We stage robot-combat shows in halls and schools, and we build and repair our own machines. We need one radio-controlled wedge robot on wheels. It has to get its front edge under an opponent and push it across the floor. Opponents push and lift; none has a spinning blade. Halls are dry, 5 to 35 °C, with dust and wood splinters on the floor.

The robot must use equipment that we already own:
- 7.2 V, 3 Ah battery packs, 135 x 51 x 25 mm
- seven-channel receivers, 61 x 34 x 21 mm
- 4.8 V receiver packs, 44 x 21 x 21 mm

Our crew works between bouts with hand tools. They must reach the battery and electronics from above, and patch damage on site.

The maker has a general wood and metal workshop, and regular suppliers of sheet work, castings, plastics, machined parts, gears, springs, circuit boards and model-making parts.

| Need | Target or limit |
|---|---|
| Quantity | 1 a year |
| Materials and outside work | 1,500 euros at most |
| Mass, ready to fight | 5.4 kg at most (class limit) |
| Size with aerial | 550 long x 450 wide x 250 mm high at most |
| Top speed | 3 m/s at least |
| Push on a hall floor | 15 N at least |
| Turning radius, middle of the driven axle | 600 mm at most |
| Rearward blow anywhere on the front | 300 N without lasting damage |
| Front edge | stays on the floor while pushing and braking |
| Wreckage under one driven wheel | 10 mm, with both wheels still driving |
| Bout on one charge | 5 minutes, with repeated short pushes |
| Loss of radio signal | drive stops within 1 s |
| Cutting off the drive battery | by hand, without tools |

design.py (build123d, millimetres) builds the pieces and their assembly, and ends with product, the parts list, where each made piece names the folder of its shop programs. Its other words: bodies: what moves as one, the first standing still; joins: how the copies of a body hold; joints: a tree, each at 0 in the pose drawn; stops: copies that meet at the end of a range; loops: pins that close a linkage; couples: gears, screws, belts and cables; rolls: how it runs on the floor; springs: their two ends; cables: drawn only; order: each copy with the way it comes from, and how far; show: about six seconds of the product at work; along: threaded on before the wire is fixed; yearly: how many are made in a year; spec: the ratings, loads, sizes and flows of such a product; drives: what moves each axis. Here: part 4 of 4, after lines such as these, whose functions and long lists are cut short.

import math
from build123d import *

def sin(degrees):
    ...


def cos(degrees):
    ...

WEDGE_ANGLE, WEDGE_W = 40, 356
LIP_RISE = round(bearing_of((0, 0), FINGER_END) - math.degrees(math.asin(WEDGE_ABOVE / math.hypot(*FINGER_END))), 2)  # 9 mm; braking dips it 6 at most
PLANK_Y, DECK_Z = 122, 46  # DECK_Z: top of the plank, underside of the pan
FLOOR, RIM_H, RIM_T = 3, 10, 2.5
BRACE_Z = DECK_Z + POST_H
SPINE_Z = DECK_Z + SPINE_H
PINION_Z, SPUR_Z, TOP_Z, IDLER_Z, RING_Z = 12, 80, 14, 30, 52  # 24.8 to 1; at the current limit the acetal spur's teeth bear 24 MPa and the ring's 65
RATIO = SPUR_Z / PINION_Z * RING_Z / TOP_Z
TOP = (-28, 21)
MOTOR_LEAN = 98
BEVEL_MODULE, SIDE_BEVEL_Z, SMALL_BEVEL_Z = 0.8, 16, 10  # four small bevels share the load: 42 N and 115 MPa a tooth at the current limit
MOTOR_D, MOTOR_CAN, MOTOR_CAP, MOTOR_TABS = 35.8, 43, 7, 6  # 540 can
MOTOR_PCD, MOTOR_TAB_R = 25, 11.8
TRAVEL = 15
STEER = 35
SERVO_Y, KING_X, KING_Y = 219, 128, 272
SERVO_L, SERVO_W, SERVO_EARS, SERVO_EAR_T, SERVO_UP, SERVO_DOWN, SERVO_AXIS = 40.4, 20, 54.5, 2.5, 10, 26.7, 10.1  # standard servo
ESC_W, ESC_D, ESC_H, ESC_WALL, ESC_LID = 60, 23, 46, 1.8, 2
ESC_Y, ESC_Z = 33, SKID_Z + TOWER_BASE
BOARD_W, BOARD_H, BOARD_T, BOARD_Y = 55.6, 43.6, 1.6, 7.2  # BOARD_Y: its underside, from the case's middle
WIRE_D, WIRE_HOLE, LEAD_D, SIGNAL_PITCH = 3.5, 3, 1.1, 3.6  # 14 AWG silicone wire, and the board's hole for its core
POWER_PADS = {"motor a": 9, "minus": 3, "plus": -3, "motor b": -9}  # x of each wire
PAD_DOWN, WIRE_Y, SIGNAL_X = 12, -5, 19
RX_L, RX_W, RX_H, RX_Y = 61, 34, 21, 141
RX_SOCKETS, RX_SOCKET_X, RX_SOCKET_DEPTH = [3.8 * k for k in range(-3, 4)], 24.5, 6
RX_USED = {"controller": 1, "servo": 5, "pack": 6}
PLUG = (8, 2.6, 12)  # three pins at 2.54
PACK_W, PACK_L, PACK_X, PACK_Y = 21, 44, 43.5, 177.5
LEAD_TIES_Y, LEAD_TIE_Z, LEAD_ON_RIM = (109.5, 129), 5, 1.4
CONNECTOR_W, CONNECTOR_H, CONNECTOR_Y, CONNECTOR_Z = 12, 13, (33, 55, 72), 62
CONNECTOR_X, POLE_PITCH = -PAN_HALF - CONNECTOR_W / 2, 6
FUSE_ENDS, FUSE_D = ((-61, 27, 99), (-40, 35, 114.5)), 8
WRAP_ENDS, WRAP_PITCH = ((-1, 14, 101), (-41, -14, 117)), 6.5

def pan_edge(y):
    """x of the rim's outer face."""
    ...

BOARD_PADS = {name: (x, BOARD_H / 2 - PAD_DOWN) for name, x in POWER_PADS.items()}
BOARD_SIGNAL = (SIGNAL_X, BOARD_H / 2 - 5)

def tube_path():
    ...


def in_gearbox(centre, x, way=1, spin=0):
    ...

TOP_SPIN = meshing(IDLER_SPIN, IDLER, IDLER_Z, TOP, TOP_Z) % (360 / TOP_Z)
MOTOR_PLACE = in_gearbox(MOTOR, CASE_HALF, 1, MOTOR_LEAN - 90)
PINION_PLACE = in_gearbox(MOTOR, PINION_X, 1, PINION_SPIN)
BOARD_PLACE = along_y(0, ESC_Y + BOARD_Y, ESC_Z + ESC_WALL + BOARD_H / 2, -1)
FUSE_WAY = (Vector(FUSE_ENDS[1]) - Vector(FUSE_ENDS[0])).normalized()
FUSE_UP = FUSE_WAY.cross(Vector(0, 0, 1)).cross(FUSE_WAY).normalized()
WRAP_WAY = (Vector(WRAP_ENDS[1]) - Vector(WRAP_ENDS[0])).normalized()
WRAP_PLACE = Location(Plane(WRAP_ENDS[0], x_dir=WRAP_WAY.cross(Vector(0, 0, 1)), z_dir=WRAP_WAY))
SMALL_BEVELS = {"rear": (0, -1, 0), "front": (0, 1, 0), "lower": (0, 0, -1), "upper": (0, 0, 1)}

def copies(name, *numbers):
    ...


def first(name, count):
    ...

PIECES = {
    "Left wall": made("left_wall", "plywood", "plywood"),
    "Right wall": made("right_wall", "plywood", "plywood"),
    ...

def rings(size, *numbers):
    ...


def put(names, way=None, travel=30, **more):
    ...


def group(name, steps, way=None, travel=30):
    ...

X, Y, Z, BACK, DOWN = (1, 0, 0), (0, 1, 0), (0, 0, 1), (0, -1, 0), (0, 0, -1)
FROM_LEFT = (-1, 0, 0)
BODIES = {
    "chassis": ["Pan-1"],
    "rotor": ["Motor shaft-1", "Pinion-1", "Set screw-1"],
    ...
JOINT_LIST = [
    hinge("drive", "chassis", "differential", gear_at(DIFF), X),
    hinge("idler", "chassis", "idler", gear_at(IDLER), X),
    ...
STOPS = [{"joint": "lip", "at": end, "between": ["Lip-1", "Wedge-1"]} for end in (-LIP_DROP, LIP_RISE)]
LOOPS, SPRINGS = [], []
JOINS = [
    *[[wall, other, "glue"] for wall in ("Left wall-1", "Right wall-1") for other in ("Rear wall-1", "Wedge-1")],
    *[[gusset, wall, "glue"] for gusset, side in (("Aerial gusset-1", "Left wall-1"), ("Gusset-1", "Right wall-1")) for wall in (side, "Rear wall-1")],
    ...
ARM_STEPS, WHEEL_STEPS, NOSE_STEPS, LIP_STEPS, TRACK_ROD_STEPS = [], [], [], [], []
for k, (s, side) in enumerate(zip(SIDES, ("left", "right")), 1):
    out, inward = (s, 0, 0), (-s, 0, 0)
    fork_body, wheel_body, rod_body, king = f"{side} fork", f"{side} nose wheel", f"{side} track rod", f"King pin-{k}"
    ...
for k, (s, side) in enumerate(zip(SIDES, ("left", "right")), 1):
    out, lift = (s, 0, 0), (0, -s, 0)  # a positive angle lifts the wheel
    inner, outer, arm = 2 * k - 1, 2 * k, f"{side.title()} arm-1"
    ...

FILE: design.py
# For service: battery, fuse, plugs, controller, gear cover and pinion are reached from above; four bolts and two clips free the shell with its nose wheels.
ORDER = [
    put("Skid plate-1"),

    *group("gearbox", [
        put("Right gearbox half-1"), put(rings(685, 2), FROM_LEFT, 20), put(rings(685, 4), FROM_LEFT, 20), put(["Idler pin-1", "Case dowel-1"], FROM_LEFT, 20),
        *group("differential", [
            put("Differential case-1"), put("Side bevel-1", X, 35),
            *group("spider", [put("Cross pin-1"), *[put(f"Small bevel-{k}", way, 15) for k, way in enumerate(SMALL_BEVELS.values(), 1)]], X, 20),
            put("Side bevel-2", X, 15), put("Differential cover-1", X, 30), put(first("Differential screw", 4), X, 20)], FROM_LEFT, 35),
        put("Top shaft-1", FROM_LEFT, 40),
        *group("idler", [put("Idler-1"), put(rings(684, 1), FROM_LEFT, 10), put(rings(684, 2), X, 10)], FROM_LEFT, 25),
        *group("left half", [put("Left gearbox half-1"), put(rings(685, 1), X, 20), put(rings(685, 3), X, 20)], FROM_LEFT, 30),
        put(first("Long screw", 2), FROM_LEFT), put("Motor plate-1", X), put(first("Case bolt", 3), X, 45), put(first("M3 lock nut", 3), FROM_LEFT, 15),
        put("Spur pin-1", tuple(Plane(in_gearbox(TOP, 0, 1, TOP_SPIN)).x_dir), 15), put("Spur-1", X, 20), put("M4 washer-9", X, 15), put("M4 lock nut-5", X, 15),
        put(["Motor-1", "Motor shaft-1"], FROM_LEFT), put(first("M3 screw", 2), X, 15), put("Pinion-1", X, 15), put("Set screw-1", tuple(Plane(PINION_PLACE).x_dir), 10),
        put("Gear cover-1", X, 20), put(copies("M3 screw", 3, 4), X, 20)], Z, 40),
    put(first("Chassis screw", 4), DOWN), *ARM_STEPS,
    put("Tower-1", Y, 70), put(copies("Chassis screw", 5, 6, 7, 8), DOWN), put(first("Short screw", 2), Z),
    put("Heat sink-1", (0, cos(MOTOR_LEAN), sin(MOTOR_LEAN))), *WHEEL_STEPS,
    *group("controller", [put("Controller case-1"), put("Controller board-1", Z, 50), put("Controller lid-1", Z, 15), put(first("Lid screw", 2), Z, 15)], Z, 60),
    *group("pan", [
        put("Pan-1"), put("Aerial socket-1", Z, 15), put("Battery socket-1", Z), put(copies("Short screw", 5, 6), DOWN, 15),
        put(["Servo-1", "Servo output-1"], Z), put(first("Servo screw", 4), Z, 40), put("Servo horn-1", DOWN, 15),
        put("Receiver-1", Z), put(first("Receiver tie", 3), in_place="tied"), put(first("Radio plug", 3), Z, 15)], Z, 70),
    put(copies("Chassis screw", 9, 10, 11, 12), DOWN),
    *group("plank", [put("Plank-1"), put(first("Angle", 2), Z), put(first("M6 washer", 4), DOWN), put(first("Angle bolt", 4), DOWN), put(first("M6 nut", 4), Z)], DOWN, 60),
    put(first("M4 washer", 4), Z), put(first("Pan bolt", 4), Z, 40), put(copies("M4 washer", 5, 6, 7, 8), DOWN), put(first("M4 lock nut", 4), DOWN),
    put("Radio pack-1", Z), put("Pack tape-1", Z), put(["Edge tape-1", "Floor tape-1"], Z), put(first("Lead tie", 2), in_place="tied"),
    put("Battery-1", Z, 40), put("Brace-1", Z), put(copies("Short screw", 3, 4), Z),
    *group("clamp bar", [put("Clamp bar-1"), put("Bar tie-1", in_place="tied")], Z), put(copies("Long screw", 3, 4), Z),
    put("Fuse holder-1", FUSE_UP), put("Fuse-1", FUSE_UP, 15), put("Fuse cap-1", FUSE_UP, 15), put("Lead wrap-1", in_place="wound"),
    *group("shell", [
        put("Rear wall-1"), put(["Left wall-1", "Right wall-1"], Y), put(first("Shell screw", 6), BACK, 40),
        put("Wedge-1", (0, sin(WEDGE_ANGLE), cos(WEDGE_ANGLE))), put(copies("Shell screw", *range(7, 13)), (0, sin(WEDGE_ANGLE), cos(WEDGE_ANGLE)), 40),
        put(["Aerial gusset-1", "Gusset-1"], Z), put(first("Gusset screw", 2), BACK), put("Gusset screw-3", FROM_LEFT), put("Gusset screw-4", X),
        *NOSE_STEPS, put("Lip-1", (0, sin(WEDGE_ANGLE), cos(WEDGE_ANGLE)), 45), *LIP_STEPS], Z, 140),
    *[step for way, ks in ((FROM_LEFT, (5, 6)), (X, (7, 8))) for step in
      (put(copies("M6 washer", *ks), way), put(copies("Angle bolt", *ks), way), put(copies("M6 nut", *ks), (-way[0], 0, 0), 15))],
    *TRACK_ROD_STEPS,
    put("Aerial tube-1", in_place="threaded"), put("Plank tape-1", Z, 12), put("Wall tape-1", X, 12),
    put("Battery plug-1", Y, 15),
]


def cable(d, finish, start, points, end):
    """A lead on the chassis through points; it leaves the first along start and reaches the last along end."""
    points = [Vector(p) for p in points]
    ways = [Vector(start), *[(b - a).normalized() + (c - b).normalized() for a, b, c in zip(points, points[1:], points[2:])], Vector(end)]
    return {"d": d, "finish": finish, "through": [["chassis", list(p), list(w.normalized())] for p, w in zip(points, ways)]}


def joined(*runs):
    return {**runs[0], "through": [point for k, run in enumerate(runs) for point in run["through"][bool(k):]]}


def from_board(pad, finish, points, end):
    """A power lead from its hole in the board, up through the lid and on."""
    x, y, lid = POWER_PADS[pad], ESC_Y + WIRE_Y, ESC_Z + ESC_H + ESC_LID
    hole = (BOARD_PLACE * Pos(*BOARD_PADS[pad], BOARD_T)).position
    return joined(cable(WIRE_D, finish, BACK, [hole, (x, y, hole.Z + hole.Y - y)], Z), cable(WIRE_D, finish, Z, [(x, y, hole.Z + hole.Y - y), (x, y, lid + 3)], Z),
                  cable(WIRE_D, finish, Z, [(x, y, lid + 3), *points], end))


def to_receiver(user, finish, core, start, points):
    """One core of a flat lead, counted from its middle; it ends in that user's plug."""
    plug = Vector(RX_SOCKET_X + 2.54 * core, RX_Y + RX_SOCKETS[RX_USED[user]], SPINE_Z + RX_H - RX_SOCKET_DEPTH + PLUG[2])
    beside = Vector(0.8, 0, 0.6) * LEAD_D * core
    return cable(LEAD_D, finish, start, [Vector(points[0]) + Vector(LEAD_D * core, 0, 0), *[Vector(p) + beside for p in points[1:]], plug], DOWN)


def signal_core(finish, core, pad, slack):
    hole = (BOARD_PLACE * Pos(BOARD_SIGNAL[0] + pad * SIGNAL_PITCH, BOARD_SIGNAL[1], BOARD_T)).position
    slot = (SIGNAL_X, ESC_Y, ESC_Z + ESC_H)
    on_rim = [(pan_edge(y) - RIM_T / 2, y, DECK_Z + RIM_H + LEAD_ON_RIM) for y in (LEAD_TIES_Y[0] - 3, *LEAD_TIES_Y, LEAD_TIES_Y[1] + 3)]
    return joined(cable(LEAD_D, finish, BACK, [hole, Vector(slot) + Vector(LEAD_D * core, 0, 0)], Z),
                  to_receiver("controller", finish, core, Z, [slot, (SIGNAL_X + 1, ESC_Y - 2, 88), (28, 23, 108), (42, 20, 113), (62, 25, 98), (72, 41, 82), *SIGNAL_LOOP,
                                                              (72, 64, 73), (71, 88, 61), *on_rim, *slack]))


def motor_lead(pad, finish, offset_x, before, after, terminal, end):
    start, stop = [(WRAP_PLACE * Pos(offset_x, 0, z)).position for z in (0, math.dist(*WRAP_ENDS))]
    tab = (MOTOR_PLACE * Pos(0, terminal * MOTOR_TAB_R, -MOTOR_CAN - MOTOR_CAP - MOTOR_TABS)).position
    return joined(from_board(pad, finish, [*before, start], WRAP_WAY), cable(WIRE_D, finish, WRAP_WAY, [start, stop], WRAP_WAY), cable(WIRE_D, finish, WRAP_WAY, [stop, *after, tab], end))


RED, BLACK, ORANGE, WHITE = "#a02c20 rubber", "black rubber", "#d04a14 rubber", "#d8c8c8 plastic"
PLUS_Z, MINUS_Z = CONNECTOR_Z + POLE_PITCH / 2, CONNECTOR_Z - POLE_PITCH / 2
AERIAL_WAY = tube_path()
SIGNAL_LOOP = [(68, 52, 76), (61, 52, 73.5), (57.5, 47, 73.5), (62, 43, 76), (68, 48, 80)]
SERVO_LEAD = [(0, SERVO_Y + SERVO_AXIS, 83), (-2, 236, 88), (-5, 229, 93), (-5, 212, 90), (3, 192, 90), (11, 176, 91), (19, 158, 94)]
PACK_LEAD = [(PACK_X, PACK_Y + PACK_L / 2, 64), (48, 206, 66), (56, 202, 72), (60, 185, 72), (57, 163, 76), (43, 154, 88), (30, 153, 93)]

# Rails
#   7.2 V: stick pack -> battery plug (the removable link: pulling it cuts the drive) -> 20 A blade fuse -> controller; 14 AWG silicone wire.
#   5 V:   the controller's own regulator, 15 mA, for its processor and current sensing. The power lamp and the gate drivers are on 7.2 V.
#   4.8 V: radio pack -> receiver -> servo, 1 A.
# Loads
#   Motor: a bridge of eight MOSFETs on the controller board, by the two taped leads. A shunt and a comparator chop its current at 22 A, stalled or reversed;
#          the processor reads the same shunt, sums the winding's heat, and falls back to 10 A when it is hot. It brakes by shorting; there is no encoder.
#   Servo: its own driver and potentiometer, by its lead from the receiver.
#   Controller's input: pulses from the receiver, by the lead along the pan's right edge; without them it stops the motor. The processor's program is left out
CABLES = [
    # the pack's leads stand in an arch, with slack to pull the plug
    *[cable(WIRE_D, finish, Z, [(-56, y, BRACE_Z), (-66.5, y, BRACE_Z + 11), (CONNECTOR_X, y, z + 11), (CONNECTOR_X, CONNECTOR_Y[2], z)], BACK)
      for finish, y, z in ((RED, CONNECTOR_Y[2] + 11, PLUS_Z), (BLACK, CONNECTOR_Y[2] + 16, MINUS_Z))],
    cable(WIRE_D, ORANGE, BACK, [(CONNECTOR_X, CONNECTOR_Y[0], PLUS_Z), (-76, 22, 75), (-70, 23, 90), FUSE_ENDS[0]], FUSE_WAY),
    from_board("plus", RED, [(-9, 33, 103), (-24, 37, 117), FUSE_ENDS[1]], -FUSE_WAY),
    from_board("minus", RED, [(-3, 29, 103), (-20, 30, 119), (-42, 28, 119), (-62, 21, 103), (-73, 17, 82), (-77, 20, 65), (CONNECTOR_X, CONNECTOR_Y[0], MINUS_Z)], Y),
    motor_lead("motor a", BLACK, 0, [(7, 22, 94)], [(-46, -24, 118)], 1, (0.7, -0.7, 0)),
    motor_lead("motor b", RED, WRAP_PITCH, [(-8, 25, 95)], [(-53, -18, 111), (-52, -28, 99)], -1, (0.9, 0, -0.4)),
    signal_core(WHITE, -1, 0, [(64, 141, 62), (58, 136, 73), (46, 126, 84), (30, 130, 94)]),
    signal_core(BLACK, 1, 1, [(63, 137, 63), (57, 136, 75), (48, 135, 86), (33, 134, 93)]),
    *[to_receiver("servo", finish, core, Y, SERVO_LEAD) for core, finish in ((-1, WHITE), (0, RED), (1, BLACK))],
    *[to_receiver("pack", finish, core, Y, PACK_LEAD) for core, finish in ((0, ORANGE), (1, BLACK))],
    cable(1, BLACK, FROM_LEFT, [(-RX_L / 2, RX_Y - 13, 70), (-45, 120, 66), (-56, 112, 62.5), *[AERIAL_WAY @ (k / 40) for k in range(40)]], AERIAL_WAY % 0.975),
]


def run(seconds, drive, left=0, right=0, lip=0):
    return {"move": {"drive": drive, "left suspension": left, "right suspension": right, "lip": lip}, "seconds": seconds}


product = {
    "name": "Wedge combat robot",
    "yearly": 1,
    "pieces": PIECES,
    "bodies": BODIES,
    "joins": JOINS,
    "joints": JOINT_LIST,
    "loops": LOOPS,
    "stops": STOPS,
    "springs": SPRINGS,
    "couples": [
        {"follows": "idler", "drive": "drive", "ratio": -RING_Z / IDLER_Z, "between": ["Idler-1", "Differential case-1"]},
        {"follows": "top shaft", "drive": "idler", "ratio": -IDLER_Z / TOP_Z, "between": ["Top shaft-1", "Idler-1"]},
        {"follows": "rotor", "drive": "top shaft", "ratio": -SPUR_Z / PINION_Z, "between": ["Pinion-1", "Spur-1"]},
        *[{"follows": f"{which} bevel", "drive": "left output", "ratio": SIDE_BEVEL_Z / SMALL_BEVEL_Z, "between": [f"Small bevel-{k}", "Side bevel-1"]} for k, which in enumerate(SMALL_BEVELS, 1)],
        {"follows": "right output", "drive": "front bevel", "ratio": -SMALL_BEVEL_Z / SIDE_BEVEL_Z, "between": ["Side bevel-2", "Small bevel-2"]},
    ],
    "drives": [
        # 0.03 N m at best efficiency and 0.092 at the controller's limit of 22 A, through 24.8 to 1 at 80%; 3.8 m/s unloaded
        {"joint": "drive", "by": ["Motor-1", "Motor shaft-1"], "rated": 0.59, "peak": 1.8, "speed": round(16000 * 6 / RATIO)},
        {"joint": "steering", "by": ["Servo-1", "Servo output-1"], "rated": 0.11, "peak": 0.32, "speed": 260},
    ],
    "rolls": {"along": list(Y), "wheels": [["left wheel", "Tyre-1"], ["right wheel", "Tyre-2"], ["left nose wheel", "Nose tyre-1"], ["right nose wheel", "Nose tyre-2"]],
              "driven_by": "left wheel"},
    "cables": CABLES,
    "order": ORDER,
    "show": [
        run(1, drive=-240),
        run(0.5, drive=-360, lip=LIP_RISE),
        *[{"move": {"steering": angle}, "seconds": seconds} for angle, seconds in ((STEER, 0.5), (-STEER, 0.8), (0, 0.4))],
        run(0.7, drive=-480, left=TRAVEL),
        run(0.7, drive=-600, right=TRAVEL),
        run(2, drive=0),
    ],
    "spec": {"grams": 3400, "volts": 7.2, "loads": [{"joint": "drive", "newton_metres": 1.8}, *[{"on": copy, "newtons": 300, "way": list(BACK)} for copy in ("Wedge-1", "Lip-1")]]},
}
